# Joint motor for a legged inspection robot

**Who needs it, and why**
- We run four-legged inspection robots indoors and repair them ourselves.
- We need a planetary geared joint motor with its driver electronics on board, the same for every leg joint.
- Volume: 1,500 a year. Middle price class.

**What it must do**
- Hold 5 N m continuously (2.5 kg at 200 mm) and give 15 N m for seconds.
- Turn endlessly, at 320 rpm unloaded on 48 V. Work from 24 to 48 V.
- Draw at most 180 W at rated torque and full speed.
- Carry 7.5 N m of tilt, 400 N across the axis or 225 N along it, each alone.
- Lost motion at the output: at most 0.3°.
- With power off, the leg may go limp and must move by hand.
- Know its angle. Homing after a cold start is acceptable, after an emergency stop it is not.

**What it must fit**
- At most 90 mm across and 45 mm long without plugs, and 400 g.
- Aluminium leg plate: nine M3 screws, equally spaced on a 75 mm circle, and a 42 mm centring hole with a 1 mm chamfer. The plate sheds 1 W/K.
- Driven link: six M4 screws and three 4 mm dowels on a 24 mm circle, and a 12 mm spigot, 2 mm long.
- Harness: an XT30 power plug and four-pole JST GH plugs for CAN, passed on from joint to joint.

**Where it works**
- Dry rooms, up to 40 °C.

**Repairs**
- Electronics exchanged without opening the gearing.
- Worn gears replaced in our workshop with hand tools and simple pullers.

The designer's answer:

## What the leg asks of the joint

The rated load is 2.5 kg × 9.81 × 0.2 m = 4.9 N m, so 5 N m covers it. The hard part is the length: motor, gearing, output bearings and electronics share 45 mm. The leg must also yield by hand, which favours a low ratio, because rotor inertia is felt at the output multiplied by the ratio squared.

## Gears inside the motor

| Choice | Alternative | Why it loses |
|---|---|---|
| Gearing inside the stator | Gearing in front of the motor | The gear room is 8.7 mm long; 40 + 8.7 = 48.7 mm, over the limit |
| Outer rotor | Inner rotor | Teeth and back iron are 9 mm deep. Outside the gap they push its radius from 29.7 to about 24 mm; torque falls to (24/29.7)² = 65 % |
| 8:1 | 6:1 | Holding 5 N m costs 24 W of copper loss, not 13 W |
| 8:1 | 10:1 | This winding would need 58 V at 320 rpm. A rewind cures that, but the sun shrinks to about nine teeth in the same ring, and felt inertia grows by 100/64 |
| Rotor bearings in the planet carrier | One in the rear wall | That wall's pilot has 0.04 mm radial play, more than the 0.03 mm backlash of a mesh |

The rotor turns in the carrier, so sun and planets are located by the same two pieces.

## Motor: 13 W to hold the leg

The stator is 59 mm across and 10.85 mm long, with 24 slots against 28 magnets and a 0.35 mm gap. It is designed for 0.15 N m/A and 0.42 Ω a phase.

- Rated: 5 / (8 × 0.9) = 0.69 N m at the rotor, or 4.6 A. Loss: 1.5 × 4.6² × 0.42 = 13 W.
- Peak: 0.15 × 14 A × 8 × 0.9 = 15.1 N m.
- Speed: 320 rpm is 268 rad/s at the rotor. The line voltage is 0.15/1.5 × √3 × 268 = 46 V, just under 48 V.

The stator is bonded to the housing's inner tube, so its heat flows through the web into the leg plate.

## Gearing: a 6 mm sun carries everything

Sun 12 teeth, three planets of 36, fixed ring of 84, module 0.4: 1 + 84/12 = 8. At peak the sun takes 2.1 N m, so each mesh carries 2.1 / (3 × 0.0024) = 290 N. On 8 mm faces that is about 1,500 MPa of contact pressure, so sun and planets are case-hardened. The ring's reaction, 15 × 7/8 = 13 N m, puts 0.8 MPa of shear on its bond; four lugs back the bond up.

The sun's tips are 5.96 mm across, so the rotor draws out through the 6 mm bore of its rear bearing.

## Output bearings: the largest that fit

Two 6706 bearings (30 × 37 × 4) stand 16.3 mm apart. Tilt loads each with 7.5 / 0.0163 = 460 N. A 400 N side load at the hub's face puts 400 × 19.3/16.3 = 474 N on the front one. Both are about half the static rating of 950 N. The 225 N along the axis fall on one bearing and are 24 % of it; handbooks allow light series a quarter. The next larger ones, 30 × 42 × 7 and 35 × 44 × 5, leave no wall inside the 42 mm pilot. A selected shim takes up end play.

## Angle and electronics

A magnet on the rotor faces an encoder chip on the driver board; two dowels centre the board. The reading repeats every 360/8 = 45° of the output, so the joint homes after a cold start. A second encoder would avoid this, but the brief allows homing. A keep-alive supply in the CAN cable keeps the count through an emergency stop.

The MOSFETs press on the rear cover through a gap pad. A close window in the cover takes the side load of the power plug.

## Leads round a turning bell

The rotor closes the motor's rear, so the leads leave in front. A moulded guide holds them in a pocket of the housing, 2.3 mm from the rotor. They turn rearwards outside the drum, under a lead cover, and plug into the board. No cable crosses the moving joint. A 5 × 6 mm port opens the pocket in front.

## Pieces and processes at 1,500 a year

Turning and milling need no large tools, and the bearing seats of a casting would have to be machined anyway.

| Piece | Material | Process | What it asks of the shape |
|---|---|---|---|
| Housing, drum, rear cover | Aluminium 6061-T6 | Turn, mill, anodise | Round sections, milled corners |
| Output hub | Aluminium 7075-T6 | Turn, mill, anodise | Bearing seat open to the front |
| Rear carrier | Aluminium 7075-T6 | Turn, mill, ream | Register and journal in one chucking |
| Rotor disc | Aluminium 7075-T6 | Turn, mill, broach | Through spline |
| Rotor yoke | Mild steel S235 | Turn from tube, zinc | Step for the magnets |
| Ring gear | 42CrMo4 | Turn, broach, mill | Clear run for the broach |
| Planets, sun shaft | 16MnCr5 | Turn, hob, harden, grind | Open ends for the hob |
| Shaft screw | 42CrMo4 | Turn, broach, blacken | Drilled socket |
| 31 laminations | M270-35A | Stamp | One flat sheet, repeated |
| Lead cover, lead guide | PA6-GF30 | Mould | Simple two-plate tools |
| Driver board | FR4 | Etch, place, reflow | Flat round board |

Bought: ball and needle bearings, pins, magnets, shims, wave washer, screws, hot-surface signs, connectors and electronic parts. The winding is wound on the stack.

## Assembly and repair

1. Bond ring gear and stator in the housing; bed leads and guide.
2. Bond in the hub with its pins and bearings. Fit planets, shims and rear carrier from behind.
3. Lower the rotor on three jack screws, against the magnets' pull. Fit the shaft screw from the front.
4. Fit drum, board, rear cover with its hot-surface sign, and lead cover. Calibrate the encoder.

The board comes out after the harness plugs, the lead cover, the rear cover, the two motor plugs and four screws; the gearing stays closed. For the gears, take off the link, both covers, the two motor plugs, the drum, the shaft screw and the rotor, undo the three carrier screws, then pull the rear carrier by its three M2.5 threads. Ring gear, stator and hub come as one spare part, the housing unit, with leads, motor plugs and the chosen shim. Planets, rear carrier, rotor, drum, board and covers move over to it, and the encoder is calibrated again.

## Check against the brief

| Target | Verdict |
|---|---|
| 5 N m, 15 N m peak | 15.1 N m at 14 A by calculation, a thin margin; peak torque and heating to be tested |
| 320 rpm on 48 V | Needs 46 V by calculation, a thin margin; to be tested |
| 24 to 48 V | Met: the supply is laid out for this range, and all parts on the motor supply are rated 100 V, above its 87 V clamp; about 160 rpm unloaded on 24 V |
| 180 W | At 270 rpm, 5 N m × 28.3 rad/s + 35 W = 176 W; speed and loss are estimates, to be tested |
| Tilt, side and axial load | Met, each alone: 460 and 474 N across a bearing rated 950 N, and 225 N along it, where 237 N are allowed; combined loads need a bearing in the link |
| 0.3° lost motion | Gears alone: 0.032/9.6 rad = 0.19°; pin and needle play add to it, and the limit leaves them only 0.018 mm at the pins' 9.6 mm radius. Their tolerances have to be added up before release, and the whole is to be tested |
| Limp, moved by hand | No brake; drag to be tested. Missed while the joint is hot, until the leg has a grip |
| Endless turning | Met |
| Angle | After an emergency stop: met if the harness feeds the keep-alive pin during the stop. After a cold start: missed. Homing needs a proximity switch on the leg that the link passes, since an end stop would bar endless turning; the robot's controller must read it, as the driver board has no input for it. The switch's type and place, its target on the link and the controller's input have to be worked out with the leg; it must tell the angle to within 22°, half the encoder's 45° |
| 90 × 45 mm | Met: 80 × 40 mm, power socket included |
| 400 g | About 355 g expected; to be weighed |
| Leg plate, link, harness | Met: nine M3 on 75 mm round a 42 mm pilot; six M4 and three 4 mm dowel holes on 24 mm round a 12 mm recess, 2.4 mm deep; one XT30 and two four-pole GH sockets. The pilot has only 0.7 mm of straight wall above its root blend |
| Dry rooms, 40 °C | Dry: met. 35 W at 1 W/K puts the flange near 75 °C; to be tested. Metal that hot burns the hand, so the rear cover carries a hot-surface sign, and a second one comes in the box for the leg plate. Missed for the hand that moves the leg: before release the leg must get a plastic grip that stands off the metal. Its place, shape and fastening have to be worked out with the leg, and how warm it gets must be tested |
| Electronics exchange | Met; the encoder must be calibrated again |
| Gear replacement | Planets: met. The sun comes with its rotor. Ring gear: met by exchanging the housing unit, as it is bonded in. The unit is a spare part with ring gear, stator and hub fitted and the shim chosen; only screws, plugs, sliding fits, the magnets' pull on the rotor and the rear carrier's push fit hold the rest to it, and hand tools, the three jack screws and the puller undo them all |
| 1,500 a year, middle price | Processes suit the volume; not costed, so the price class isn't shown until pieces, bought parts and assembly are added up |

The model still lacks the proximity switch and the plastic grip.

Trade-offs that I accept: the open port limits the joint to dry rooms. Without a cooling plate the controller must cut the current back. The front output bearing, the ring gear and the stator are bonded, so damage or wear there costs the whole housing unit.

design.py (build123d, millimetres) builds the pieces and their assembly, and ends with product, the parts list, where each made piece names the folder of its shop programs. Its other words: bodies: what moves as one, the first standing still; joins: how the copies of a body hold; joints: a tree, each at 0 in the pose drawn; couples: gears, screws, belts and cables; cables: drawn only; order: each copy with the way it comes from, and how far; show: about six seconds of the product at work; stands: false if it is held, hung or bolted down; mounted: what a wall, door or bench holds; part_of: the larger machine; in_place: wound, tied or threaded where it sits; yearly: how many are made in a year; spec: the ratings, loads, sizes and flows of such a product; drives: what moves each axis; tools: tool points with their payload; tolerances: datums, sizes and fits that matter, by piece. Part 1 of 2:

FILE: design.py
"""Planetary joint actuator: 6010 outer-rotor motor, one 8:1 stage inside its stator, driver board in the rear cover.

The actuator's own frame: z along the axis toward the output, z = 0 on the flange's face, +x toward the wire port.
A turned section is a list of corners (r, z) or (r, z, size): a chamfer, or a radius if the size is negative.
"""
from math import acos, atan2, cos, degrees, hypot, pi, radians, sin, sqrt, tan

from build123d import *


PORT_ANGLE = 234

# Housing
FLANGE_R, FLANGE_Z, STEP_R, STEP_Z = 40, -7, 39.3, -8.6
EDGE = 0.3
BOSS_R, BOSS_Z, BOSS_BLEND = 21, 2, 1
WALL_Z = -1.5  # round the port
WEB_Z, WEB_BLEND = -2.5, 1  # the web that carries the tube
SCALLOP_ANGLES = (45, 75, 120, 165, 195, 240, 285, 315)
SCALLOP_R, SCALLOP_SPAN, SCALLOP_CORNER, LOBE_CORNER = 36, 19, 2.75, 1
MOUNT_R, MOUNT_COUNT, MOUNT_FIRST, MOUNT_THREAD, MOUNT_DEPTH, MOUNT_MOUTH = 37.5, 9, 20, 3, 6.5, 3.3
PORT_X, PORT_SIZE, PORT_CORNER, PORT_EDGE = 34.5, (5, 6), 2, 0.2
SEAT_R, PUSH_SEAT_R = 18.51, 18.5  # the front 6706 is bonded in H7; the rear one is pushed dry into J6, and draws out again
RING_SEAT_R, RING_SEAT_Z = 18.45, -13.3  # H7, for the bonded ring gear
TUBE_R, TUBE_FLAT, COLLAR_R = 20.45, 20.05, 21.5  # the stator's seat, its flat and its stop
SHOULDER_R, SHOULDER_Z, LAND_R, LAND_RELIEF = 15.4, -4.3, 17.6, 0.3
WAY_X, WAY_HALF, WAY_CORNER = 37.7, 6.2, 2.6  # the leads' way behind the port

# Drum and rear cover
DRUM_R, DRUM_BORE_R, SEAM_Z, END_Z = 34, 33, -20.8, -22.5
SEAM_GAP, SEAM_EDGE = 0.1, 0.15
SPIGOT_R, SPIGOT_Z, MOUTH_R = 33.96, -4.3, 34.3  # the drum's pilot, which also shrouds the rotor's rim, and the housing's mouth
PLAY, SLIP = 0.02, 0.05  # radial: a glue line, and what slides on by hand
BRACKET_R, BRACKET_Z, BRACKET_EDGE, BOARD_Z = 20.2, -21.2, 1.7, -24.7  # the drum's rear wall carries the board
CONE_R, PILOT_R = 32.9, 30.7
DRUM_SCREW_R, DRUM_SCREW_ANGLES = 36.55, (28, 90, 150, 210, 270, 332)  # uneven: the drum seats one way only
LUG_R, LUG_W, LUG_PLAY = 39.2, 5.3, 0.08  # the drum's lugs lie sunk in the housing
M2_DEPTH, M2_CLEAR, M2_SINK = 4.2, 2.4, 4.5
CAP_FOOT_R, TERRACE_R, TERRACE_Z = 33.3, 28.9, -29.2
CAP_R, CAP_Z, CAP_EDGE, ROOM_R, ROOM_Z = 26.3, -33.2, 0.5, 25.3, -31.8  # the driver's room
HUMP_Y, HUMP_Z, TROUGH_SIZE, TROUGH_Z, TROUGH_CORNER = -13, -35.8, (22.8, 8.4), -34.7, 2.6  # over the bus capacitor
COVER_SCREW_R, COVER_SCREW_ANGLES, COVER_SEAT_Z = 28.6, (70, 165, 230, 310), -26.6  # uneven: the cover fits one way only
COVER_THREAD, COVER_CLEAR, COVER_BORE = 2.5, 2.9, 5
SLOT_X, SLOT_HALF, MILL_CORNER = 22.5, 7.6, 1.6
BAY_AT, BAY_R, BAY_Z = (21, -7.6), 5.2, -28.3  # keeps the cover's seat 2 mm from the thermistor's leads
CLIP_YS, CLIP_DEPTH = (-8, 8), 3  # two M2.5 for the clip that holds the robot's cables
SIGN_AT, SIGN_R, SIGN_CORNER, SIGN_T = (-3, 17), 8, 1, 0.1  # the hot-surface sign, clear of the clip and the sockets

# Lead cover and lead guide
HOOD_X, HOOD_TAIL_X, HOOD_HALF, HOOD_WALL, HOOD_CORNER, HOOD_DRAFT, HOOD_GAP = 39.1, 16.5, 7.45, 1.3, 2.4, 0.5, 0.2
HOOD_SCREW_ANGLES, EAR_R, EAR_T = (15, -15), 2.4, 1.5
TAIL_PEG_X, TAIL_PEG_D, TAIL_PEG_LENGTH, TAIL_HOLE = 19.5, 2.3, 1.2, 2.5
GUIDE_X, GUIDE_GRIP_X, GUIDE_END_X, GUIDE_HALF, GUIDE_Z, GUIDE_PLAY, GUIDE_EDGE = 29.6, 32, 33.9, 4.4, -2.9, 0.1, 0.7
GUIDE_BACK_Z = SPIGOT_Z + GUIDE_PLAY
GUIDE_SLOTS = ((-1.7, 2.5), (-GUIDE_HALF, -3))  # y from and to: the phase leads, the thermistor's leads

# Output hub
HUB_R, HUB_Z, HUB_RIM_Z = 18.4, 3, 2.2
RECESS_R, RECESS_Z = 6, 0.6
HUB_HOLE_R, HUB_THREAD, HUB_THREAD_DEPTH, HUB_MOUTH = 12, 4, 6.5, 4.4
HUB_THREAD_ANGLES, POST_ANGLES, PLANET_ANGLES = (30, 90, 150, 210, 270, 330), (60, 180, 300), (0, 120, 240)
DOWEL_D, DOWEL_DEPTH, DOWEL_MOUTH, REAM_STOCK, REAM_ROOM = 4, 5, 4.6, 0.2, 0.6
POCKET_IN, POCKET_OUT, POCKET_SPAN, POCKET_DEPTH, POCKET_EDGE = 7.4, 14.1, 32, 3, 0.2

# Bearings (bore, outside, width) and the carrier
MAIN_BEARING, FRONT_BEARING, REAR_BEARING = (30, 37, 4), (4, 11, 4), (6, 10, 3)
FIT = 0.005  # radial. Thin rings bear no more: the carrier's journals are k5, the rotor's g6 and f6, their seats H7
JOURNAL_R, ABUT_R, CARRIER_R = MAIN_BEARING[0] / 2 + FIT, 16, 14.9
FRONT_SEAT_R, REAR_SEAT_R = FRONT_BEARING[1] / 2 + 2 * FIT, REAR_BEARING[1] / 2 + 2 * FIT
SUN_JOURNAL_R, SLEEVE_R = FRONT_BEARING[0] / 2 - FIT, REAR_BEARING[0] / 2 - 2 * FIT
END_SHIM = (35, 36.9, 0.3)  # chosen by the gauged step from the posts' ends to the ring gear, to take up the output bearings' end play
MAIN_FRONT_Z = BOSS_Z - MAIN_BEARING[2]
FLOOR_Z, LIP_T, LIP_FRONT_R, LIP_REAR_T, LIP_REAR_R = -1, 0.6, 4.5, 0.5, 4.4
FRONT_BEARING_Z = FLOOR_Z - FRONT_BEARING[2]
CHEEK_Z, POST_Z = FRONT_BEARING_Z - LIP_T, -14.3
TUBE_Z = POST_Z - MAIN_BEARING[2]
CARRIER_Z = TUBE_Z - LIP_T
REAR_BEARING_Z = POST_Z - LIP_REAR_T - REAR_BEARING[2]
POST_IN_R, PLANET_ROOM_R, POST_SCREW_R, POST_THREAD, POST_THREAD_DEPTH = 8.6, 8, 11.4, 3, 6.3
POST_CLEAR, POST_SINK = 3.4, 6.8
REGISTER_R, REGISTER_Z = 13.9, -12.8  # the rear carrier's rim centres on the posts, H7/g6; the pins clock it
PULL_R, PULL_ANGLES, PULL_THREAD, PULL_DEPTH = 12, (22, 142, 262), 2.5, 3  # for a puller, which draws the rear carrier with both its bearings; blind, to keep the grease in
PIN_D, PIN_LENGTH, PIN_Z, PIN_PRESS, PIN_PLAY, PIN_MOUTH = 4, 16, -1.6, 0.02, 0.03, 4.6
PIN_POSITION, SEAT_POSITION = 0.015, 0.02  # the zones of the pin holes and of the rotor's bearing seats, which keep these seats in line
SHIM, NEEDLES, CUP_WALL = (4.1, 10, 0.3), (4, 8, 7.8), 0.4
PLANET_BORE_R = NEEDLES[1] / 2 - FIT  # N6, for the HK0408's drawn cup, which is the needles' raceway
WAVE = (6.1, 8, 0.4)

# Gears: 1 + 84 / 12 = 8
MODULE, PRESSURE_ANGLE, SHIFT, THINNING = 0.4, 20, 0.5, 0.016
SUN_TEETH, PLANET_TEETH, RING_TEETH = 12, 36, 84
RATIO = 1 + RING_TEETH / SUN_TEETH
ORBIT_R = MODULE * (SUN_TEETH + PLANET_TEETH) / 2
# The rear bearing's bore guides the sun's tips, then the sleeve, from 1.9 mm before the magnets reach the stator
SUN_TIP_R, SUN_ROOT_R = (MODULE * (SUN_TEETH / 2 + SHIFT + k) for k in (0.95, -1.25))
PLANET_TIP_R, PLANET_ROOT_R = (MODULE * (PLANET_TEETH / 2 - SHIFT + k) for k in (1, -1.25))
RING_TIP_R, RING_ROOT_R, RING_COLLAR_R, RING_R = 16.3, 17.1, 17.15, RING_SEAT_R - 2 * FIT
PLANET_WIDTH, GEAR_EDGE, TOOTH_LEAD = 8, 0.15, 0.4
PLANET_Z = (CHEEK_Z + POST_Z - PLANET_WIDTH) / 2
RING_FRONT_Z, RING_REAR_Z = CHEEK_Z - SHIM[2], POST_Z + END_SHIM[2]
KEY_R, KEY_W, KEY_Z, KEY_ANGLES, KEY_PLAY = 18.25, 8, -2.4, (45, 135, 225, 315), 0.05  # the ring's own lugs key it in the housing's shoulder
SUN_END_Z, SPLINE_Z, SPLINE_END_Z, SPLINE_R = FLOOR_Z - 0.8, POST_Z - 0.1, -20.9, 2.4
GRIP_Z, SPLINE_FIT = -18.6, 0.01  # the spline is pressed only behind the rear bearing; under it, it has play and is bonded
SUN_THREAD, SUN_THREAD_DEPTH = 2.5, 4.1
HEAD_R, HEAD_T, SOCKET_AF, SOCKET_DEPTH = 2.6, 1.4, 2.5, 1.2  # the head stays below the floor of the hub's pilot recess
STUB_R, STUB_T = SUN_JOURNAL_R - FIT, 0.6  # the screw's stub centres in the front bearing, ahead of the sun's journal
SHANK_LENGTH, NECK_R, NECK_LENGTH = 4.2, 0.9, 1.1

# Motor: 24 slots, 28 poles, 0.35 air gap
SLOTS, POLES = 24, 28
STATOR_R, BACK_IRON_R, SHOE_R, TOOTH_W, SLOT_MOUTH, SLOT_CORNER = 29.5, 22.1, 28.5, 2.8, 1.8, 0.3
SHEET_T, SHEETS, STACK_Z = 0.35, 31, -5.4
STACK_T = SHEET_T * SHEETS
EPOXY_T, EPOXY_R = 0.15, (21.7, 29.2)  # the slots and the stack's ends are insulated; bore and pole faces stay bare
COIL_IN, COIL_OUT, OVERHANG = (22.4, 5.7), (27.9, 7.1), 2.3  # (radius, width) at each end of a coil
LINK_R, LINK_Z = (22.2, 24), (-5, -3.2)  # the coils' links and star point
JOINT_R, JOINT_SPAN, JOINT_Z = (26.5, 29), 20, (-4.4, -1.8)  # the sleeved solder joints of the leads
BEAD_D, BEAD_LENGTH, BEAD_Y, BEAD_Z = 1.3, 2, -3.7, -2.6
AIR_GAP, MAGNET_T, MAGNET_SPAN, MAGNET_LENGTH, MAGNET_Z = 0.35, 1.5, 10.5, 11, -5.3
BELL_R, MAGNET_STOP_R, DISC_R, DISC_PRESS = 32.5, 31.05, 31.5, 0.03
MAGNET_SEAT_R = STATOR_R + AIR_GAP + MAGNET_T
RIM_Z, RIM_REAR_Z, RIM_IN_R, DISH, DISH_BLEND, DISC_HUB_R = -18.2, -19.7, 29.7, 1, 0.5, 4.5
DISC_Z, DISC_REAR_Z = RIM_Z - DISH, RIM_REAR_Z - DISH
JACK_R, JACK_ANGLES, JACK_THREAD = 8, (30, 150, 270), 3  # screws in these let the rotor down on the carrier, and lift it, against the magnets' pull
SPOKES, SPOKE_W, WINDOW_IN, WINDOW_OUT, WINDOW_CORNER = 6, 4.5, 11, 27.5, 3.2
SENSE_MAGNET, SENSE_Z, CUP_R = (6, 2), -21, 4.4

# Driver board and what stands on it
BOARD_R, BOARD_FLAT, BOARD_T = 25, 22, 1.6
PARTS_Z = BOARD_Z - BOARD_T
BOARD_SCREW_R, BOARD_SCREW_ANGLES, BOARD_THREAD, BOARD_HOLE = 22.3, (64, 116, 216, 310), 2, 2.2
LOCATOR_R, LOCATOR_ANGLES = 22.2, (106, 227)  # two dowels centre the encoder and clock the board
LOCATOR_D, LOCATOR_LENGTH, LOCATOR_DEPTH, LOCATOR_HOLE, LOCATOR_MOUTH = 2.5, 6, 2.4, 2.55, 2.9
LOCATOR_BOSS_R, LOCATOR_BLEND = 1.5 * LOCATOR_D, 5.5  # the drum's rear wall swells round each dowel
FET_X, FET_SIZE, BRIDGE_YS, FET_OFFSET = 2.9, (3.3, 3.3, 1), (-9.6, 0, 9.6), 2.2
FET_PLACES = [(FET_X, y + side * FET_OFFSET) for y in BRIDGE_YS for side in (-1, 1)]
PAD_SIZE, PAD_SQUEEZE, SINK_SIZE = (4, 27.4, 2), 0.5, (4.6, 27.6)
SINK_Z = PARTS_Z - FET_SIZE[2] - PAD_SIZE[2] + PAD_SQUEEZE
POWER_AT, POWER_PINS, POWER_HOLE, POWER_BODY = (-17.8, 2.5), [(0, -2.5), (0, 2.5)], 1.8, (5.2, 10.2, 10.7)  # AMASS XT30
POWER_GAP, POWER_CORNER = 0.25, 0.8  # the cover's close window takes the plug's side load
BUS_R, BUS_ANGLES, BUS_BODY, BUS_MOUTH = 21.3, (43, 137), (4.05, 8.25, 4.25), 2.45  # JST GH, latching: in and out
NOTCH_R, NOTCH_HALF, NOTCH_Z = 23.9, 4.4, PARTS_Z + 0.2  # their plugs lie sunk in the cover's side
BULK_AT, BULK_D, BULK_LENGTH, BULK_PITCH, BULK_WIRE, BULK_FOOT = (0.4, -18.4), 8, 20, 3.5, 0.6, (0.8, 3)  # the bus capacitor lies on the board
PHASE_AT, PHASE_PINS, PHASE_HOLE = (8.25, 0), [(0, -3.5), (0, 0), (0, 3.5)], 1.9  # AMASS MR30
PHASE_PEGS, PEG_HOLE, PHASE_BODY, PHASE_MOUTH, PHASE_PLUG = [(10, -6.5), (10, 6.5)], 1, (9.1, 11.7, 5.2), 13.25, 8
SENSOR_AT, SENSOR_BODY, SENSOR_MOUTH, SENSOR_PLUG = (14.8, -11.3), (4.2, 4, 2.9), 2.55, 2  # JST SH
LEAD_D, LEAD_X, LEAD_Z, LEAD_YS, LEAD_BEND, SENSE_D = 1.3, 36.9, -2.2, (-1, 0.4, 1.8), 4, 0.5

PITCH = {2: 0.4, 2.5: 0.45, 3: 0.5, 4: 0.7}  # ISO coarse threads
UP, DOWN = (Align.CENTER, Align.CENTER, Align.MIN), (Align.CENTER, Align.CENTER, Align.MAX)


# Turned sections

HOUSING_FRONT = [(SEAT_R, BOSS_Z, EDGE), (BOSS_R, BOSS_Z, EDGE), (BOSS_R, 0, -BOSS_BLEND), (FLANGE_R, 0, EDGE)]
HOUSING_STEP = [(STEP_R, STEP_Z, 0.2), (STEP_R, FLANGE_Z), (FLANGE_R, FLANGE_Z, EDGE)]
HOUSING_BORE = [(PUSH_SEAT_R, TUBE_Z, EDGE), (PUSH_SEAT_R, RING_SEAT_Z - 0.4), (RING_SEAT_R, RING_SEAT_Z), (RING_SEAT_R, SHOULDER_Z), (SHOULDER_R, SHOULDER_Z)]
HOUSING_LAND = [(SHOULDER_R, MAIN_FRONT_Z - LAND_RELIEF), (LAND_R, MAIN_FRONT_Z - LAND_RELIEF), (LAND_R, MAIN_FRONT_Z), (SEAT_R, MAIN_FRONT_Z)]
HOUSING_REAR = [(MOUTH_R, STEP_Z), (MOUTH_R, FLANGE_Z), (DRUM_R, FLANGE_Z), (DRUM_R, WEB_Z, -WEB_BLEND), (COLLAR_R, WEB_Z, -WEB_BLEND), (COLLAR_R, STACK_Z),
                (TUBE_R, STACK_Z), (TUBE_R, TUBE_Z, EDGE)]

DRUM_FRONT = [(SPIGOT_R, SPIGOT_Z, EDGE), (SPIGOT_R, FLANGE_Z)]
DRUM_REAR = [(PILOT_R - SLIP, BOARD_Z, EDGE), (PILOT_R - SLIP, SEAM_Z - CONE_R + PILOT_R), (CONE_R, SEAM_Z), (DRUM_R, SEAM_Z, SEAM_EDGE)]
DRUM_BORE = [(DRUM_BORE_R, SPIGOT_Z, 0.2), (DRUM_BORE_R, BRACKET_Z, BRACKET_EDGE)]

SKIRT_Z, SKIRT_R = SEAM_Z - SEAM_GAP, CONE_R + 0.15
COVER_OUTSIDE = [(CAP_R - CAP_EDGE, HUMP_Z, EDGE), (CAP_R - CAP_EDGE, CAP_Z), (CAP_R, CAP_Z + CAP_EDGE), (CAP_R, TERRACE_Z), (TERRACE_R, TERRACE_Z),
                 (CAP_FOOT_R, END_Z), (DRUM_R, END_Z, EDGE), (DRUM_R, SKIRT_Z, SEAM_EDGE)]
COVER_INSIDE = [(SKIRT_R, SKIRT_Z), (PILOT_R, SKIRT_Z - SKIRT_R + PILOT_R), (PILOT_R, BOARD_Z), (ROOM_R, BOARD_Z)]

HUB_BORE = [(RECESS_R, HUB_Z, EDGE), (RECESS_R, RECESS_Z), (FRONT_SEAT_R, RECESS_Z, 0.2), (FRONT_SEAT_R, FRONT_BEARING_Z),
            (LIP_FRONT_R, FRONT_BEARING_Z), (LIP_FRONT_R, POST_Z)]
HUB_REAR = [(REGISTER_R, POST_Z, EDGE), (REGISTER_R, REGISTER_Z + 0.2), (CARRIER_R, REGISTER_Z + 0.2, EDGE), (CARRIER_R, MAIN_FRONT_Z - 1),
            (JOURNAL_R, MAIN_FRONT_Z - 0.3), (JOURNAL_R, BOSS_Z), (ABUT_R, BOSS_Z), (ABUT_R, HUB_RIM_Z), (HUB_R, HUB_RIM_Z)]

CARRIER_OUTSIDE = [(CARRIER_R, REGISTER_Z, EDGE), (CARRIER_R, POST_Z + 0.5), (JOURNAL_R, POST_Z), (JOURNAL_R, TUBE_Z), (ABUT_R, TUBE_Z), (ABUT_R, CARRIER_Z)]
CARRIER_BORE = [(REAR_SEAT_R, CARRIER_Z, EDGE), (REAR_SEAT_R, POST_Z - LIP_REAR_T), (LIP_REAR_R, POST_Z - LIP_REAR_T), (LIP_REAR_R, POST_Z)]
CARRIER_REGISTER = [(REGISTER_R + 2 * FIT, REGISTER_Z, EDGE), (REGISTER_R + 2 * FIT, POST_Z)]

RING_OUTSIDE = [(KEY_R, SHOULDER_Z), (KEY_R, SHOULDER_Z - 0.3), (RING_R, SHOULDER_Z - 1), (RING_R, RING_REAR_Z)]
RING_BORE = [(RING_COLLAR_R, SHOULDER_Z), (RING_COLLAR_R, RING_FRONT_Z), (RING_TIP_R, RING_FRONT_Z), (RING_TIP_R, RING_REAR_Z, TOOTH_LEAD)]

PLANET_BLANK = [(PLANET_BORE_R, 0, GEAR_EDGE), (PLANET_TIP_R + PLAY, 0, TOOTH_LEAD), (PLANET_TIP_R + PLAY, PLANET_WIDTH, TOOTH_LEAD), (PLANET_BORE_R, PLANET_WIDTH, GEAR_EDGE)]

SUN_FRONT = [(SUN_JOURNAL_R, SUN_END_Z, 0.2), (SUN_JOURNAL_R, FRONT_BEARING_Z), (SUN_TIP_R, FRONT_BEARING_Z, TOOTH_LEAD)]
SUN_REAR = [(SPLINE_R, SPLINE_END_Z, 0.2), (SPLINE_R, SPLINE_Z), (SUN_TIP_R, SPLINE_Z)]

WAVE_Z = REAR_BEARING_Z - WAVE[2]
CUP_Z, DISC_BORE_R, RIM_R = SENSE_Z - SENSE_MAGNET[1] + 0.3, SUN_ROOT_R + PLAY, DISC_R + DISC_PRESS
DISC_FRONT = [(SLEEVE_R, SPLINE_Z, 0.2), (SLEEVE_R, WAVE_Z), (DISC_HUB_R, WAVE_Z), (DISC_HUB_R, DISC_Z, -DISH_BLEND)]
DISC_RIM = [(RIM_IN_R, DISC_Z, -DISH_BLEND), (RIM_IN_R, RIM_Z), (RIM_R, RIM_Z, 0.2)]
DISC_REAR = [(CUP_R, CUP_Z, 0.2), (CUP_R, DISC_REAR_Z, -0.5), (RIM_R - DISH, DISC_REAR_Z), (RIM_R, RIM_REAR_Z)]
DISC_CUP = [(SENSE_MAGNET[0] / 2 + SLIP, CUP_Z, 0.2), (SENSE_MAGNET[0] / 2 + SLIP, SENSE_Z), (DISC_BORE_R, SENSE_Z)]

YOKE_Z = MAGNET_Z + 0.1
YOKE_OUTSIDE = [(BELL_R, YOKE_Z, 0.2), (BELL_R, RIM_REAR_Z, 0.45)]
YOKE_FRONT_BORE = [(MAGNET_SEAT_R, YOKE_Z), (MAGNET_SEAT_R, MAGNET_Z - MAGNET_LENGTH), (MAGNET_STOP_R, MAGNET_Z - MAGNET_LENGTH)]
YOKE_REAR_BORE = [(DISC_R, RIM_REAR_Z, 0.15), (DISC_R, RIM_Z), (MAGNET_STOP_R, RIM_Z)]

HOOD_RELIEF = [(0, STEP_Z), (DRUM_R + 0.3, STEP_Z), (DRUM_R + 0.1, BOARD_Z - HOOD_GAP), (CAP_R + 1.2, BOARD_Z - HOOD_GAP), (CAP_R + 1.1, BAY_Z),
               (ROOM_R + 0.2, BAY_Z), (ROOM_R + 0.1, CAP_Z), (0, CAP_Z)]

SCREW_SHANK = [(SUN_THREAD / 2, -SHANK_LENGTH, 0.25), (SUN_THREAD / 2, -STUB_T - NECK_LENGTH), (NECK_R, -STUB_T - NECK_LENGTH), (NECK_R, -STUB_T)]
SCREW_HEAD = [(STUB_R, -STUB_T, 0.15), (STUB_R, 0), (HEAD_R, 0)]


# Sketches

def polar(r, angle):
    return (r * cos(radians(angle)), r * sin(radians(angle)))


def circle_of(r, angles, z=0):
    return [(*polar(r, a), z) for a in angles]


def radial(r, angles, z=0):
    """Places on a circle, each with its x pointing outward."""
    return [Rot(Z=a) * Pos(r, 0, z) for a in angles]


def half_section(corners):
    """The face that a turned piece is revolved from."""
    with BuildSketch() as section:
        Polygon(*[c[:2] for c in corners], align=None)
        for r, z, size in (c for c in corners if len(c) == 3):
            corner = section.vertices().sort_by_distance((r, z, 0))[0]
            chamfer(corner, size) if size > 0 else fillet(corner, -size)
    return Plane.XZ * section.sketch


def at_radius(vertices, r):
    return [v for v in vertices if abs(hypot(v.X, v.Y) - r) < 1e-3]


def flange_outline():
    """The rim with its eight scallops."""
    with BuildSketch() as rim:
        Circle(FLANGE_R)
        for a in SCALLOP_ANGLES:
            Polygon((0, 0), polar(2 * FLANGE_R, a - SCALLOP_SPAN / 2), polar(2 * FLANGE_R, a + SCALLOP_SPAN / 2), align=None, mode=Mode.SUBTRACT)
        Circle(SCALLOP_R)
        fillet(at_radius(rim.vertices(), SCALLOP_R), SCALLOP_CORNER)
        fillet([v for v in at_radius(rim.vertices(), FLANGE_R) if abs(v.Y) > 1], LOBE_CORNER)
    return rim.sketch


def rounded_outline(centre, size, corner):
    with BuildSketch() as outline:
        with Locations(centre):
            RectangleRounded(*size, corner)
    return outline.sketch


def lead_way(inset=0):
    """The pocket behind the wire port."""
    return rounded_outline((WAY_X - WAY_HALF, 0), [2 * (WAY_HALF - inset)] * 2, WAY_CORNER - inset)


def port_outline():
    return rounded_outline((PORT_X, 0), PORT_SIZE, PORT_CORNER)


def key_outline(play=0):
    """The ring gear's four lugs, or the room for them, round a core that lies in the bore."""
    with BuildSketch() as keys:
        with PolarLocations(KEY_R, len(KEY_ANGLES), KEY_ANGLES[0]):
            Rectangle(12, KEY_W + 2 * play)
        Circle(KEY_R + play, mode=Mode.INTERSECT)
        fillet(at_radius(keys.vertices(), KEY_R + play), MILL_CORNER + play)
        Circle(SHOULDER_R - 1.4)
    return keys.sketch


def lug_outline(r, width, corner):
    """The drum with its six lugs, or the room for them."""
    with BuildSketch() as lugs:
        Circle(r)
        with Locations(*radial(FLANGE_R - 3, DRUM_SCREW_ANGLES)):
            Rectangle(12, width)
        fillet([v for v in at_radius(lugs.vertices(), r) if abs(v.Y) > 1], corner)
    return lugs.sketch


def drum_lugs():
    return lug_outline(DRUM_R, LUG_W, MILL_CORNER)


def lug_pockets():
    return lug_outline(MOUTH_R, LUG_W + 2 * LUG_PLAY, MILL_CORNER + 2 * LUG_PLAY)


def drum_opening(inset=0):
    """The opening in the drum's rear wall, which leaves a boss round each dowel."""
    with BuildSketch() as opening:
        Circle(BRACKET_R - inset)
        with Locations(*circle_of(LOCATOR_R, LOCATOR_ANGLES)):
            Circle(LOCATOR_BOSS_R + inset, mode=Mode.SUBTRACT)
        fillet([v for v in at_radius(opening.vertices(), BRACKET_R - inset) if abs(v.Y) > 1e-3], LOCATOR_BLEND - inset)
    return opening.sketch


def cover_notch(start, half):
    """A notch in the cover's side, open toward +x."""
    return rounded_outline((start + 8, 0), (16, 2 * half), MILL_CORNER)


def power_window():
    return rounded_outline(POWER_AT, [side + 2 * POWER_GAP for side in POWER_BODY[:2]], POWER_CORNER)


def trough_outline():
    return rounded_outline(BULK_AT, TROUGH_SIZE, TROUGH_CORNER)


def hub_pocket():
    """A drive pocket in the hub's face: flat inside, round outside, with radial flanks."""
    with BuildSketch() as pocket:
        half = tan(radians(POCKET_SPAN / 2))
        Polygon((POCKET_IN, -POCKET_IN * half), (HUB_R, -HUB_R * half), (HUB_R, HUB_R * half), (POCKET_IN, POCKET_IN * half), align=None)
        with Locations(Rot(Z=180)):
            Circle(POCKET_OUT, mode=Mode.INTERSECT)
        fillet(pocket.vertices(), MILL_CORNER)
    return pocket.sketch


def rotor_window():
    with BuildSketch() as window:
        apex = SPOKE_W / 2 / sin(pi / SPOKES)
        reach = polar(2 * WINDOW_OUT, 180 / SPOKES)
        Polygon((apex, 0), (apex + reach[0], -reach[1]), (apex + reach[0], reach[1]), align=None)
        with Locations(Rot(Z=180)):
            Circle(WINDOW_OUT, mode=Mode.INTERSECT)
        Rectangle(2 * WINDOW_IN, 2 * WINDOW_OUT, mode=Mode.SUBTRACT)
        fillet(window.vertices(), WINDOW_CORNER)
    return window.sketch


def tooth_half_angle(r, teeth, shift, thinning):
    """Half the angle, in degrees, that an involute tooth fills at radius r."""
    pressure = radians(PRESSURE_ANGLE)
    pitch_r = MODULE * teeth / 2
    roll = acos(min(1, pitch_r * cos(pressure) / r))
    thickness = MODULE * (pi / 2 + 2 * shift * tan(pressure)) - thinning
    return degrees(thickness / 2 / pitch_r + tan(pressure) - pressure - tan(roll) + roll)


def gear_outline(teeth, shift, root_r, tip_r, thinning, first=0):
    """Involute teeth, the first on +x; a ring gear's gaps have the same outline."""
    start_r = max(root_r, MODULE * teeth / 2 * cos(radians(PRESSURE_ANGLE)))
    flank = [(r, tooth_half_angle(r, teeth, shift, thinning)) for r in (start_r, (2 * start_r + tip_r) / 3, tip_r)]
    pitch = 360 / teeth
    foot = flank[0][1] if start_r == root_r else 0.39 * pitch
    with BuildLine() as tooth:
        for side in (-1, 1):
            ThreePointArc(*[polar(r, side * half) for r, half in flank])
            if start_r > root_r:
                TangentArc(polar(start_r, side * flank[0][1]), polar(root_r, side * foot), tangent=polar(-1, side * flank[0][1]))
        ThreePointArc(*[polar(tip_r, side * flank[2][1]) for side in (-1, 0, 1)])
        ThreePointArc(*[polar(root_r, a) for a in (foot, pitch / 2, pitch - foot)])
    return Face(Wire([edge.rotate(Axis.Z, first + k * pitch) for k in range(teeth) for edge in tooth.edges()]))


def ring_gaps():
    return gear_outline(RING_TEETH, -SHIFT, RING_TIP_R, RING_ROOT_R, -THINNING, 180 / RING_TEETH)


def spline_hole(play):
    """The hole for the sun's teeth, which are cut down to a spline: play on their tips and flanks, or a press if it is negative."""
    return gear_outline(SUN_TEETH, SHIFT, SUN_ROOT_R, SPLINE_R + play, THINNING - play)


def stator_slot():
    """One slot, on +x between two teeth; its mouth runs out past the rim."""
    half = 180 / SLOTS
    flank = lambda x: x * tan(radians(half)) - TOOTH_W / 2 / cos(radians(half))
    side = [(BACK_IRON_R, flank(BACK_IRON_R), SLOT_CORNER), (SHOE_R - 0.4, flank(SHOE_R - 0.4), SLOT_CORNER), (SHOE_R + 0.2, SLOT_MOUTH / 2, SLOT_CORNER),
            (STATOR_R + 1, SLOT_MOUTH / 2, SLOT_CORNER)]
    return [(x, -y, r) for x, y, r in side] + side[::-1]


def hood_outline(inset=0):
    with BuildSketch() as outline:
        inner = HOOD_TAIL_X - (10 if inset else 0)
        with Locations(((inner + HOOD_X - inset) / 2, 0)):
            RectangleRounded(HOOD_X - inset - inner, 2 * (HOOD_HALF - inset), HOOD_CORNER - inset)
    return outline.sketch


def drilled_depth(d, depth):
    """How deep a blind thread of that depth is drilled."""
    return depth + 1.5 * PITCH[d] + 0.1


def tapped_hole(d, depth):
    """A blind thread and its core hole, along -z."""
    with BuildPart() as hole:
        Cylinder(d / 2, depth, align=DOWN)
        Cylinder((d - PITCH[d]) / 2, drilled_depth(d, depth), align=DOWN)
    return hole.part


def from_rear(r, angles, z):
    return [Location(p, (180, 0, 0)) for p in circle_of(r, angles, z)]


# Made pieces

def make_housing():
    with BuildPart() as housing:
        revolve(half_section([*HOUSING_FRONT, *HOUSING_STEP[::-1], *HOUSING_REAR, *HOUSING_BORE, *HOUSING_LAND]), Axis.Z)
        with BuildPart(mode=Mode.INTERSECT) as rim:
            extrude(flange_outline(), -TUBE_Z, dir=(0, 0, -1))
            chamfer(rim.faces().sort_by(Axis.Z)[-1].edges(), EDGE)
            Cylinder(BOSS_R + 2 * BOSS_BLEND, BOSS_Z, align=UP)
        with Locations((-TUBE_FLAT - 0.5, 0, STACK_Z)):
            Box(1, 2 * SHOULDER_R, STACK_Z - TUBE_Z, align=DOWN, mode=Mode.SUBTRACT)
        extrude(Pos(Z=STEP_Z) * lead_way(), WALL_Z - STEP_Z, dir=(0, 0, 1), mode=Mode.SUBTRACT)
        with BuildSketch(Plane.XY.offset(STEP_Z)):
            add(lug_pockets())
            Circle(SCALLOP_R - 4, mode=Mode.SUBTRACT)
        extrude(amount=FLANGE_Z - STEP_Z, mode=Mode.SUBTRACT)
        extrude(port_outline(), WALL_Z, mode=Mode.SUBTRACT)
        chamfer(housing.edges(Select.LAST).group_by(Axis.Z)[-1], PORT_EDGE)
        with PolarLocations(MOUNT_R, MOUNT_COUNT, MOUNT_FIRST):  # M3, to the fixed link
            CounterSinkHole(MOUNT_THREAD / 2, MOUNT_MOUTH / 2, MOUNT_DEPTH, 90)
            Hole((MOUNT_THREAD - PITCH[MOUNT_THREAD]) / 2)
        with Locations(*from_rear(DRUM_SCREW_R, DRUM_SCREW_ANGLES, FLANGE_Z), *from_rear(DRUM_SCREW_R, HOOD_SCREW_ANGLES, STEP_Z)):
            add(tapped_hole(2, M2_DEPTH), mode=Mode.SUBTRACT)
        extrude(Pos(Z=SHOULDER_Z) * key_outline(KEY_PLAY), MAIN_FRONT_Z - SHOULDER_Z, dir=(0, 0, 1), mode=Mode.SUBTRACT)
    return housing.part


def make_drum():
    with BuildPart() as drum:
        revolve(half_section([*DRUM_FRONT, (DRUM_R, FLANGE_Z), *DRUM_REAR[::-1], (0, BOARD_Z), (0, BRACKET_Z), *DRUM_BORE[::-1]]), Axis.Z)
        extrude(Pos(Z=BOARD_Z) * drum_opening(), BRACKET_Z - BOARD_Z, dir=(0, 0, 1), mode=Mode.SUBTRACT)
        chamfer(drum.edges(Select.LAST).filter_by(Plane.XY), EDGE)
        with BuildSketch(Plane.XY.offset(STEP_Z)):
            add(drum_lugs())
            Circle(LUG_R, mode=Mode.INTERSECT)
            Circle(DRUM_BORE_R + 0.5, mode=Mode.SUBTRACT)
        extrude(amount=FLANGE_Z - STEP_Z)
        with Locations(*from_rear(DRUM_SCREW_R, DRUM_SCREW_ANGLES, STEP_Z)):
            CounterSinkHole(M2_CLEAR / 2, M2_SINK / 2, FLANGE_Z - STEP_Z, 90)
        with Locations(*circle_of(BOARD_SCREW_R, BOARD_SCREW_ANGLES, BRACKET_Z)):
            Hole(BOARD_THREAD / 2, BRACKET_Z - BOARD_Z)
        with Locations(*circle_of(COVER_SCREW_R, COVER_SCREW_ANGLES, BRACKET_Z)):
            Hole(COVER_THREAD / 2, BRACKET_Z - BOARD_Z)
        with Locations(*from_rear(LOCATOR_R, LOCATOR_ANGLES, BOARD_Z)):  # blind: the dowels are pressed to the step
            CounterSinkHole((LOCATOR_D - PIN_PRESS) / 2, LOCATOR_MOUTH / 2, LOCATOR_DEPTH, 90)
            Hole((LOCATOR_D - REAM_STOCK) / 2, LOCATOR_DEPTH + REAM_ROOM)
    return drum.part


def make_rear_cover():
    with BuildPart() as cover:
        revolve(half_section([(0, HUMP_Z), *COVER_OUTSIDE, *COVER_INSIDE, (ROOM_R, ROOM_Z), (0, ROOM_Z)]), Axis.Z)
        with BuildSketch(Plane.YZ):  # only the hump keeps the full height
            Polygon((HUMP_Y - EDGE, HUMP_Z), (DRUM_R, HUMP_Z), (DRUM_R, CAP_Z), (HUMP_Y, CAP_Z), (HUMP_Y, HUMP_Z + EDGE), align=None)
        extrude(amount=DRUM_R, both=True, mode=Mode.SUBTRACT)
        extrude(Pos(Z=TROUGH_Z) * trough_outline(), ROOM_Z - TROUGH_Z, mode=Mode.SUBTRACT)
        with BuildSketch(Plane.XY.offset(ROOM_Z)):  # the MOSFETs' heat sink
            with Locations((FET_X, 0)):
                Rectangle(*SINK_SIZE)
        extrude(amount=SINK_Z - ROOM_Z)
        with Locations((*BAY_AT, BAY_Z)):
            Cylinder(BAY_R, BOARD_Z - BAY_Z, align=UP, mode=Mode.SUBTRACT)
        extrude(Pos(Z=CAP_Z) * cover_notch(SLOT_X, SLOT_HALF), SKIRT_Z - CAP_Z, mode=Mode.SUBTRACT)
        for place in radial(0, BUS_ANGLES, CAP_Z):
            extrude(place * cover_notch(NOTCH_R, NOTCH_HALF), NOTCH_Z - CAP_Z, mode=Mode.SUBTRACT)
        extrude(Pos(Z=CAP_Z) * power_window(), ROOM_Z - CAP_Z, mode=Mode.SUBTRACT)
        with Locations(*from_rear(COVER_SCREW_R, COVER_SCREW_ANGLES, HUMP_Z)):
            CounterBoreHole(COVER_CLEAR / 2, COVER_BORE / 2, COVER_SEAT_Z - HUMP_Z, BOARD_Z - HUMP_Z)
        with Locations((TAIL_PEG_X, 0, CAP_Z)):
            Hole(TAIL_HOLE / 2, ROOM_Z - CAP_Z)
        with Locations(*[Location((FET_X, y, CAP_Z), (180, 0, 0)) for y in CLIP_YS]):
            add(tapped_hole(COVER_THREAD, CLIP_DEPTH), mode=Mode.SUBTRACT)
    return cover.part


def hood_outside():
    with BuildPart() as body:
        extrude(Pos(Z=STEP_Z) * hood_outline(), STEP_Z - CAP_Z + HOOD_WALL, dir=(0, 0, -1), taper=HOOD_DRAFT)
        fillet(body.faces().sort_by(Axis.Z)[0].edges(), 0.8 * HOOD_WALL)
        with BuildSketch(Plane.XY.offset(STEP_Z)):
            for x, y, _ in circle_of(DRUM_SCREW_R, HOOD_SCREW_ANGLES):
                with Locations((x, y)):
                    Circle(EAR_R)
                with Locations((x, y * (1 - 2 / abs(y)))):
                    Rectangle(2 * EAR_R, 4)
        extrude(amount=-EAR_T)
    return body.part


def make_lead_cover():
    """Screwed to the housing in front; its tail lies on the rear cover and is pegged there."""
    with BuildPart() as hood:
        add(hood_outside())
        with BuildPart(mode=Mode.SUBTRACT) as hollow:
            extrude(Pos(Z=STEP_Z) * hood_outline(HOOD_WALL), STEP_Z - CAP_Z, dir=(0, 0, -1), taper=HOOD_DRAFT)
            fillet(hollow.faces().sort_by(Axis.Z)[0].edges(), HOOD_WALL / 2)
        revolve(half_section(HOOD_RELIEF), Axis.Z, mode=Mode.SUBTRACT)
        with Locations((TAIL_PEG_X, 0, CAP_Z)):
            Cylinder(TAIL_PEG_D / 2, TAIL_PEG_LENGTH, align=UP)
        chamfer(hood.edges(Select.LAST).group_by(Axis.Z)[-1], EDGE)
        with Locations(*circle_of(DRUM_SCREW_R, HOOD_SCREW_ANGLES, STEP_Z)):
            Hole(BOARD_HOLE / 2, EAR_T)
    return hood.part


def make_lead_guide():
    """A saddle that holds all five leads on the pocket's floor, and stands between them and the rotor's rim."""
    with BuildPart() as guide:
        with BuildSketch(Plane.XY.offset(GUIDE_BACK_Z)):
            add(lead_way(GUIDE_PLAY))
            Rectangle(2 * GUIDE_X, 2 * WAY_HALF, mode=Mode.SUBTRACT)
            with Locations((GUIDE_END_X + WAY_HALF, 0)):
                Rectangle(2 * WAY_HALF, 2 * GUIDE_HALF, mode=Mode.SUBTRACT)
        extrude(amount=WALL_Z - GUIDE_BACK_Z)
        with BuildSketch(Plane.XY.offset(GUIDE_Z)):
            for start, end in GUIDE_SLOTS:
                with Locations((GUIDE_X, (start + end) / 2)):
                    Rectangle(2 * WAY_HALF, end - start)
            with Locations((GUIDE_GRIP_X + WAY_HALF, 0)):
                Rectangle(2 * WAY_HALF, 2 * GUIDE_HALF)
        extrude(amount=WALL_Z - GUIDE_Z, mode=Mode.SUBTRACT)
        fillet(guide.edges().sort_by_distance((GUIDE_END_X, 0, GUIDE_Z))[0], GUIDE_EDGE)
    return guide.part


def make_output_hub():
    with BuildPart() as hub:
        revolve(half_section([*HUB_BORE, *HUB_REAR, (HUB_R, HUB_Z, EDGE)]), Axis.Z)
        with BuildSketch(Plane.XY.offset(POST_Z)):  # three posts stay between the planets
            Circle(POST_IN_R)
            with Locations(*circle_of(ORBIT_R, PLANET_ANGLES)):
                Circle(PLANET_ROOM_R)
        extrude(amount=CHEEK_Z - POST_Z, mode=Mode.SUBTRACT)
        for a in PLANET_ANGLES:
            extrude(Pos(Z=HUB_Z) * Rot(Z=a) * hub_pocket(), POCKET_DEPTH, dir=(0, 0, -1), mode=Mode.SUBTRACT)
        face = hub.faces().filter_by(Plane.XY).sort_by(Axis.Z)[-1]
        chamfer([e for wire in face.inner_wires() if len(wire.edges()) > 1 for e in wire.edges()], POCKET_EDGE)
        with Locations(*circle_of(HUB_HOLE_R, HUB_THREAD_ANGLES, HUB_Z)):  # M4, to the driven link
            add(tapped_hole(HUB_THREAD, HUB_THREAD_DEPTH), mode=Mode.SUBTRACT)
            CounterSinkHole(HUB_THREAD / 2, HUB_MOUTH / 2, HUB_THREAD_DEPTH, 90)
        with Locations(*circle_of(HUB_HOLE_R, POST_ANGLES, HUB_Z)):  # H7, for ISO 8734 dowels
            CounterSinkHole(DOWEL_D / 2, DOWEL_MOUTH / 2, DOWEL_DEPTH, 90)
            Hole((DOWEL_D - REAM_STOCK) / 2, DOWEL_DEPTH + REAM_ROOM)
        with Locations(*from_rear(ORBIT_R, PLANET_ANGLES, CHEEK_Z)):
            CounterSinkHole((PIN_D - PIN_PRESS) / 2, HUB_MOUTH / 2, PIN_Z - CHEEK_Z, 90)
            Hole((PIN_D - REAM_STOCK) / 2, PIN_Z - CHEEK_Z + REAM_ROOM)
        with Locations(*from_rear(POST_SCREW_R, POST_ANGLES, POST_Z)):
            add(tapped_hole(POST_THREAD, POST_THREAD_DEPTH), mode=Mode.SUBTRACT)
    return hub.part


def make_rear_carrier():
    with BuildPart() as carrier:
        revolve(half_section([*CARRIER_OUTSIDE, *CARRIER_BORE, *CARRIER_REGISTER[::-1]]), Axis.Z)
        with Locations(*circle_of(ORBIT_R, PLANET_ANGLES, POST_Z)):
            Cylinder(PLANET_ROOM_R, REGISTER_Z - POST_Z, align=UP, mode=Mode.SUBTRACT)
            CounterSinkHole((PIN_D + PIN_PLAY) / 2, PIN_MOUTH / 2, counter_sink_angle=90)
        with Locations(*from_rear(POST_SCREW_R, POST_ANGLES, CARRIER_Z)):
            CounterSinkHole(POST_CLEAR / 2, POST_SINK / 2, counter_sink_angle=90)
        with Locations(*from_rear(PULL_R, PULL_ANGLES, CARRIER_Z)):
            add(tapped_hole(PULL_THREAD, PULL_DEPTH), mode=Mode.SUBTRACT)
    return carrier.part


def make_ring_gear():
    with BuildPart() as ring:
        revolve(half_section([*RING_OUTSIDE, *RING_BORE[::-1]]), Axis.Z)
        extrude(Pos(Z=RING_REAR_Z) * ring_gaps(), RING_FRONT_Z - RING_REAR_Z, dir=(0, 0, 1), mode=Mode.SUBTRACT)
        with BuildPart() as lugs:
            extrude(Pos(Z=SHOULDER_Z) * key_outline(), KEY_Z - SHOULDER_Z, dir=(0, 0, 1))
            chamfer(lugs.faces().sort_by(Axis.Z)[-1].edges(), EDGE)
            Cylinder(RING_COLLAR_R, -SHOULDER_Z, align=DOWN, mode=Mode.SUBTRACT)
    return ring.part


def make_planet():
    with BuildPart() as planet:
        extrude(gear_outline(PLANET_TEETH, -SHIFT, PLANET_ROOT_R, PLANET_TIP_R, THINNING), PLANET_WIDTH, dir=(0, 0, 1))
        revolve(half_section(PLANET_BLANK), Axis.Z, mode=Mode.INTERSECT)
    return planet.part


def make_sun_shaft():
    with BuildPart() as sun:
        revolve(half_section([(0, SUN_END_Z), *SUN_FRONT, *SUN_REAR[::-1], (0, SPLINE_END_Z)]), Axis.Z)
        extrude(gear_outline(SUN_TEETH, SHIFT, SUN_ROOT_R, SUN_TIP_R + 0.02, THINNING), -SPLINE_END_Z, dir=(0, 0, -1), mode=Mode.INTERSECT)
        with Locations((0, 0, SUN_END_Z)):
            add(tapped_hole(SUN_THREAD, SUN_THREAD_DEPTH), mode=Mode.SUBTRACT)
    return sun.part


def make_shaft_screw():
    with BuildPart() as screw:
        revolve(half_section([(0, -SHANK_LENGTH), *SCREW_SHANK, *SCREW_HEAD, (HEAD_R, HEAD_T, EDGE), (0, HEAD_T)]), Axis.Z)
        with BuildSketch(Plane.XY.offset(HEAD_T)):  # for a 2.5 mm hexagon key, at 0.3 N m
            RegularPolygon(SOCKET_AF / 2, 6, major_radius=False)
        extrude(amount=-SOCKET_DEPTH, mode=Mode.SUBTRACT)
        with Locations((0, 0, HEAD_T)):
            Hole(SOCKET_AF / 2, SOCKET_DEPTH + 0.2)
    return screw.part


def make_rotor_disc():
    with BuildPart() as disc:
        revolve(half_section([(DISC_BORE_R, SPLINE_Z), *DISC_FRONT, *DISC_RIM, *DISC_REAR[::-1], *DISC_CUP]), Axis.Z)
        extrude(Pos(Z=SENSE_Z) * spline_hole(-SPLINE_FIT), GRIP_Z - SENSE_Z, dir=(0, 0, 1), mode=Mode.SUBTRACT)
        extrude(Pos(Z=GRIP_Z) * spline_hole(SPLINE_FIT), SPLINE_Z - GRIP_Z, dir=(0, 0, 1), mode=Mode.SUBTRACT)
        with Locations(*circle_of(JACK_R, JACK_ANGLES, DISC_Z)):
            Hole(JACK_THREAD / 2)
        for k in range(SPOKES):
            extrude(Pos(Z=DISC_REAR_Z) * Rot(Z=k * 360 / SPOKES) * rotor_window(), DISC_Z - DISC_REAR_Z, dir=(0, 0, 1), mode=Mode.SUBTRACT)
    return disc.part


def make_rotor_yoke():
    with BuildPart() as yoke:
        revolve(half_section([*YOKE_OUTSIDE, *YOKE_REAR_BORE, *YOKE_FRONT_BORE[::-1]]), Axis.Z)
    return yoke.part


def stator_bore():
    with BuildSketch() as bore:
        Circle(TUBE_R + SLIP)
        with Locations((-TUBE_FLAT - SLIP - 1, 0)):
            Rectangle(2, 2 * TUBE_R, mode=Mode.SUBTRACT)
    return bore.sketch


def slot_outline(coat=0):
    with BuildSketch() as slot:
        Polygon(*[c[:2] for c in stator_slot()], align=None)
        fillet(slot.vertices(), SLOT_CORNER)
        if coat:
            offset(amount=-coat)
    return slot.sketch


def make_lamination():
    with BuildPart() as sheet:  # insulated, and glued in the stack
        with BuildSketch():
            Circle(STATOR_R)
            add(stator_bore(), mode=Mode.SUBTRACT)
            with PolarLocations(0, SLOTS, 180 / SLOTS):
                add(slot_outline(), mode=Mode.SUBTRACT)
        extrude(amount=SHEET_T)
    return sheet.part


def board_holes():
    """(x, y, diameter) of the holes for screws, dowels and sockets, in the actuator's frame."""
    holes = [(*polar(BOARD_SCREW_R, a), BOARD_HOLE) for a in BOARD_SCREW_ANGLES] + [(*polar(LOCATOR_R, a), LOCATOR_HOLE) for a in LOCATOR_ANGLES]
    for (x, y), pins, d in ((POWER_AT, POWER_PINS, POWER_HOLE), (PHASE_AT, PHASE_PINS, PHASE_HOLE), (PHASE_AT, PHASE_PEGS, PEG_HOLE)):
        holes += [(x + u, y + v, d) for u, v in pins]
    return holes


def make_driver_board():
    with BuildPart() as board:
        with BuildSketch():
            Circle(BOARD_R)
            with Locations((BOARD_FLAT + BOARD_R, 0)):
                Rectangle(2 * BOARD_R, 2 * BOARD_R, mode=Mode.SUBTRACT)
            for x, y, d in board_holes():
                with Locations((x, -y)):
                    Circle(d / 2, mode=Mode.SUBTRACT)
        extrude(amount=BOARD_T)
    return board.part


# Bought pieces

def make_ring(bore, outside, width):
    with BuildPart() as ring:
        Cylinder(outside / 2, width, align=UP)
        Hole(bore / 2)
    return ring.part


def make_inner_ring(bore, outside, width):
    r, wall = bore / 2, 0.22 * (outside - bore) / 2 + 0.1
    with BuildPart() as ring:
        revolve(half_section([(r, 0, 0.15), (r + wall, 0), (r + wall, width), (r, width, 0.15)]), Axis.Z)
    return ring.part


def make_outer_ring(bore, outside, width, back=0.2):
    """One piece with its balls and seals, which stand back from the faces or lie flush"""
    r, wall = outside / 2, 0.22 * (outside - bore) / 2 + 0.1
    seal = bore / 2 + wall + 0.04
    inside = [(r - wall, width), (r - wall, width - back), (seal, width - back), (seal, back), (r - wall, back), (r - wall, 0)] if back else [(seal, width), (seal, 0)]
    with BuildPart() as ring:
        revolve(half_section([(r, 0, 0.15), (r, width, 0.15), *inside]), Axis.Z)
    return ring.part

def make_needle_bearing(bore, outside, width, needles=8):
    """A drawn cup with its lips, and the needles in it."""
    race_r, lip_r = outside / 2 - CUP_WALL, bore / 2 + 0.4
    needle_r = (race_r - bore / 2) / 2
    with BuildPart() as bearing:
        revolve(half_section([(lip_r, 0), (outside / 2, 0, 0.3), (outside / 2, width, 0.3), (lip_r, width), (lip_r, width - CUP_WALL), (race_r, width - CUP_WALL),
                              (race_r, CUP_WALL), (lip_r, CUP_WALL)]), Axis.Z)
        with Locations((0, 0, width / 2)):
            with PolarLocations(race_r - needle_r + FIT, needles):
                Cylinder(needle_r, 0.8 * width)
    return bearing.part


def make_pin(d, length):
    with BuildPart() as pin:
        Cylinder(d / 2, length, align=UP)
        chamfer(pin.edges().filter_by(GeomType.CIRCLE), d / 10)
    return pin.part


def make_screw(d, length, head, key, socket_top):
    """head: its corners from the shank outward and up; the shank points to -z."""
    with BuildPart() as screw:
        revolve(half_section([(0, -length), (d / 2, -length, d / 10), *head, (0, socket_top)]), Axis.Z)
        with BuildSketch(Plane.XY.offset(socket_top)):
            RegularPolygon(key / 2, 6, major_radius=False)
        extrude(amount=-0.4 * d, mode=Mode.SUBTRACT)
    return screw.part


def make_cap_screw(length):
    return make_screw(2, length, [(1, 0), (1.9, 0), (1.9, 2, 0.17)], 1.5, 2)


def make_countersunk_screw(d, length, key):
    return make_screw(d, length, [(d / 2, -0.62 * d), (1.12 * d, 0)], key, 0)


def make_button_screw(length):
    return make_screw(2.5, length, [(1.25, 0), (2.35, 0), (2.35, 0.2), (2.15, 0.55), (1.6, 1.1), (0.95, 1.4)], 1.5, 1.4)


def make_rotor_magnet():
    with BuildPart() as magnet:
        inner, outer = MAGNET_SEAT_R - MAGNET_T, MAGNET_SEAT_R - PLAY
        revolve(half_section([(inner, 0), (outer, 0), (outer, MAGNET_LENGTH), (inner, MAGNET_LENGTH)]), Axis.Z, MAGNET_SPAN)
    return magnet.part


def make_sense_magnet():
    with BuildPart() as magnet:
        Cylinder(SENSE_MAGNET[0] / 2, SENSE_MAGNET[1], align=UP)
        chamfer(magnet.edges().filter_by(GeomType.CIRCLE), 0.17)
    return magnet.part


def make_slot_insulation():
    """Epoxy powder, fused on the bonded stack before it is wound."""
    with BuildPart() as coat:
        with BuildSketch(Plane.XY.offset(STACK_Z + EPOXY_T)):
            Circle(EPOXY_R[1])
            Circle(EPOXY_R[0], mode=Mode.SUBTRACT)
            with PolarLocations(0, SLOTS, 180 / SLOTS):
                add(slot_outline(EPOXY_T), mode=Mode.SUBTRACT)
        extrude(amount=-STACK_T - 2 * EPOXY_T)
        with BuildSketch(Plane.XY.offset(STACK_Z)):
            Circle(STATOR_R)
            with PolarLocations(0, SLOTS, 180 / SLOTS):
                add(slot_outline(), mode=Mode.SUBTRACT)
        extrude(amount=-STACK_T, mode=Mode.SUBTRACT)
    return coat.part


def make_winding():
    """24 coils, the ring of their links and star point, and the sleeved joints to the leads."""
    middle = STACK_Z - STACK_T / 2
    with BuildPart() as coil:
        for r, width in (COIL_IN, COIL_OUT):
            with BuildSketch(Plane.YZ.offset(r)):
                with Locations((0, middle)):
                    RectangleRounded(width, STACK_T + 2 * OVERHANG, OVERHANG)
        loft(ruled=True)
        with Locations((COIL_OUT[0], 0, middle)):
            Box(COIL_OUT[0], TOOTH_W + 2 * EPOXY_T, STACK_T + 2 * EPOXY_T, mode=Mode.SUBTRACT)
    with BuildPart() as winding:
        with PolarLocations(0, SLOTS):
            add(coil.part)
        revolve(half_section([(LINK_R[0], LINK_Z[0]), (LINK_R[1], LINK_Z[0]), (LINK_R[1], LINK_Z[1]), (LINK_R[0], LINK_Z[1])]), Axis.Z)
        joints = half_section([(JOINT_R[0], JOINT_Z[0]), (JOINT_R[1], JOINT_Z[0]), (JOINT_R[1], JOINT_Z[1]), (JOINT_R[0], JOINT_Z[1])])
        revolve(Rot(Z=-JOINT_SPAN / 2) * joints, Axis.Z, JOINT_SPAN)
        with Locations(BEAD_PLACE):
            Cylinder(BEAD_D / 2 + PLAY, 2 * BEAD_LENGTH, align=UP, mode=Mode.SUBTRACT)
    return winding.part


def make_thermistor():
    with BuildPart() as bead:
        Cylinder(BEAD_D / 2, BEAD_LENGTH, align=UP)
    return bead.part


def make_block(length, width, height):
    with BuildPart() as block:
        Box(length, width, height, align=UP)
    return block.part


def make_heat_sign():
    """A warning triangle, printed on film."""
    with BuildPart() as sign:
        with BuildSketch() as triangle:
            RegularPolygon(SIGN_R, 3, rotation=90 - PORT_ANGLE)
            fillet(triangle.vertices(), SIGN_CORNER)
        extrude(amount=SIGN_T)
    return sign.part


def make_bus_capacitor():
    """A radial can on its side, its leads formed down to their pads."""
    end = -BULK_LENGTH / 2
    with BuildPart() as can:
        with Locations((0, 0, BULK_D / 2)):
            Cylinder(BULK_D / 2, BULK_LENGTH, rotation=(0, 90, 0))
        fillet(can.edges().filter_by(GeomType.CIRCLE), 0.5)
        with GridLocations(0, BULK_PITCH, 1, 2):
            with Locations((end - BULK_FOOT[0] / 2, 0, BULK_D / 2)):
                Box(BULK_FOOT[0], BULK_WIRE, BULK_WIRE)
            with Locations((end - BULK_FOOT[0], 0, 0)):
                Box(BULK_WIRE, BULK_WIRE, (BULK_D + BULK_WIRE) / 2, align=UP)
            with Locations((end - sum(BULK_FOOT) / 2, 0, 0)):
                Box(BULK_FOOT[1] - BULK_FOOT[0], BULK_WIRE, BULK_WIRE, align=UP)
    return can.part


def make_upright_socket(size, wall, pins, pin_d, tail_d):
    """A shrouded pin header; two cut corners key its plug."""
    with BuildPart() as socket:
        with BuildSketch() as shroud:
            Rectangle(*size[:2])
            chamfer(shroud.vertices().group_by(Axis.Y)[0], 0.22 * min(size[:2]))
        extrude(amount=size[2])
        with BuildSketch(Plane.XY.offset(size[2])) as mouth:
            Rectangle(size[0] - 2 * wall, size[1] - 2 * wall)
            chamfer(mouth.vertices().group_by(Axis.Y)[0], 0.2 * min(size[:2]))
        extrude(amount=-0.7 * size[2], mode=Mode.SUBTRACT)
        with Locations(*pins):
            Cylinder(pin_d / 2, 0.85 * size[2], align=UP)
            Cylinder(tail_d / 2, 3, align=DOWN)
    return socket.part


def keyed_nose(body, mouth, depth, wall):
    """The part of a level plug that enters its socket, or the room for it."""
    with BuildPart() as nose:
        with BuildSketch(Plane.YZ.offset(mouth)) as section:
            with Locations((0, body[2] / 2)):
                Rectangle(body[1] - 2 * wall, body[2] - 2 * wall)
            chamfer(section.vertices().group_by(Axis.Y)[-1], body[2] / 5)
        extrude(amount=-depth)
    return nose.part


def make_level_socket(body, mouth, pins=(), pegs=()):
    with BuildPart() as socket:
        with Locations((mouth - body[0] / 2, 0)):
            Box(*body, align=UP)
        add(keyed_nose(body, mouth, 0.65 * body[0], 0.5), mode=Mode.SUBTRACT)
        for x, y in pins:
            with Locations((x, y, -3)):
                Cylinder(0.8, 3 + body[2] / 2, align=UP)
            with Locations(((mouth - body[0]) / 2, y, body[2] / 2)):
                Box(mouth - body[0] + 1.8, 1.8, 1.6)
        for x, y in pegs:
            with Locations((x, y)):
                Box(2.4, 2.4, 1.5, align=UP)
                Cylinder(0.4, 2.2, align=DOWN)
        add(keyed_nose(body, mouth, 0.65 * body[0], 0.5), mode=Mode.SUBTRACT)
    return socket.part


def make_level_plug(body, mouth, length):
    with BuildPart() as plug:
        with Locations((mouth + length / 2, 0, 0.1)):
            Box(length, body[1] - 0.2, body[2] - 0.2, align=UP)
        add(keyed_nose(body, mouth, 0.6 * body[0], 0.51))
    return plug.part


# Places

POSE = Location((0, 0, FLANGE_R), (90, 0, 0)) * Rot(Z=PORT_ANGLE)
BEAD_PLACE = Location((JOINT_R[1] - BEAD_LENGTH - 0.3, BEAD_Y, BEAD_Z), (0, 90, 0))


def level(z):
    return POSE * Pos(Z=z)


def around(r, angles, z, turn=(0, 0, 0)):
    return [POSE * Location(p, turn) for p in circle_of(r, angles, z)]


def rearward(x, y, z=PARTS_Z):
    return POSE * Location((x, y, z), (180, 0, 0))


def point(x, y, z):
    return [round(v, 3) for v in (POSE * Pos(x, y, z)).position]


def way(x, y, z):
    return [round(v, 4) for v in ((POSE * Pos(x, y, z)).position - POSE.position).normalized()]


if __name__ == "__main__":
    FLIP = (180, 0, 0)
    planet, lamination, magnet = make_planet(), make_lamination(), make_rotor_magnet()
    main_inner, main_outer = make_inner_ring(*MAIN_BEARING), make_outer_ring(*MAIN_BEARING)
    shim, needles, bus_socket = make_ring(*SHIM), make_needle_bearing(*NEEDLES), make_level_socket(BUS_BODY, BUS_MOUTH)
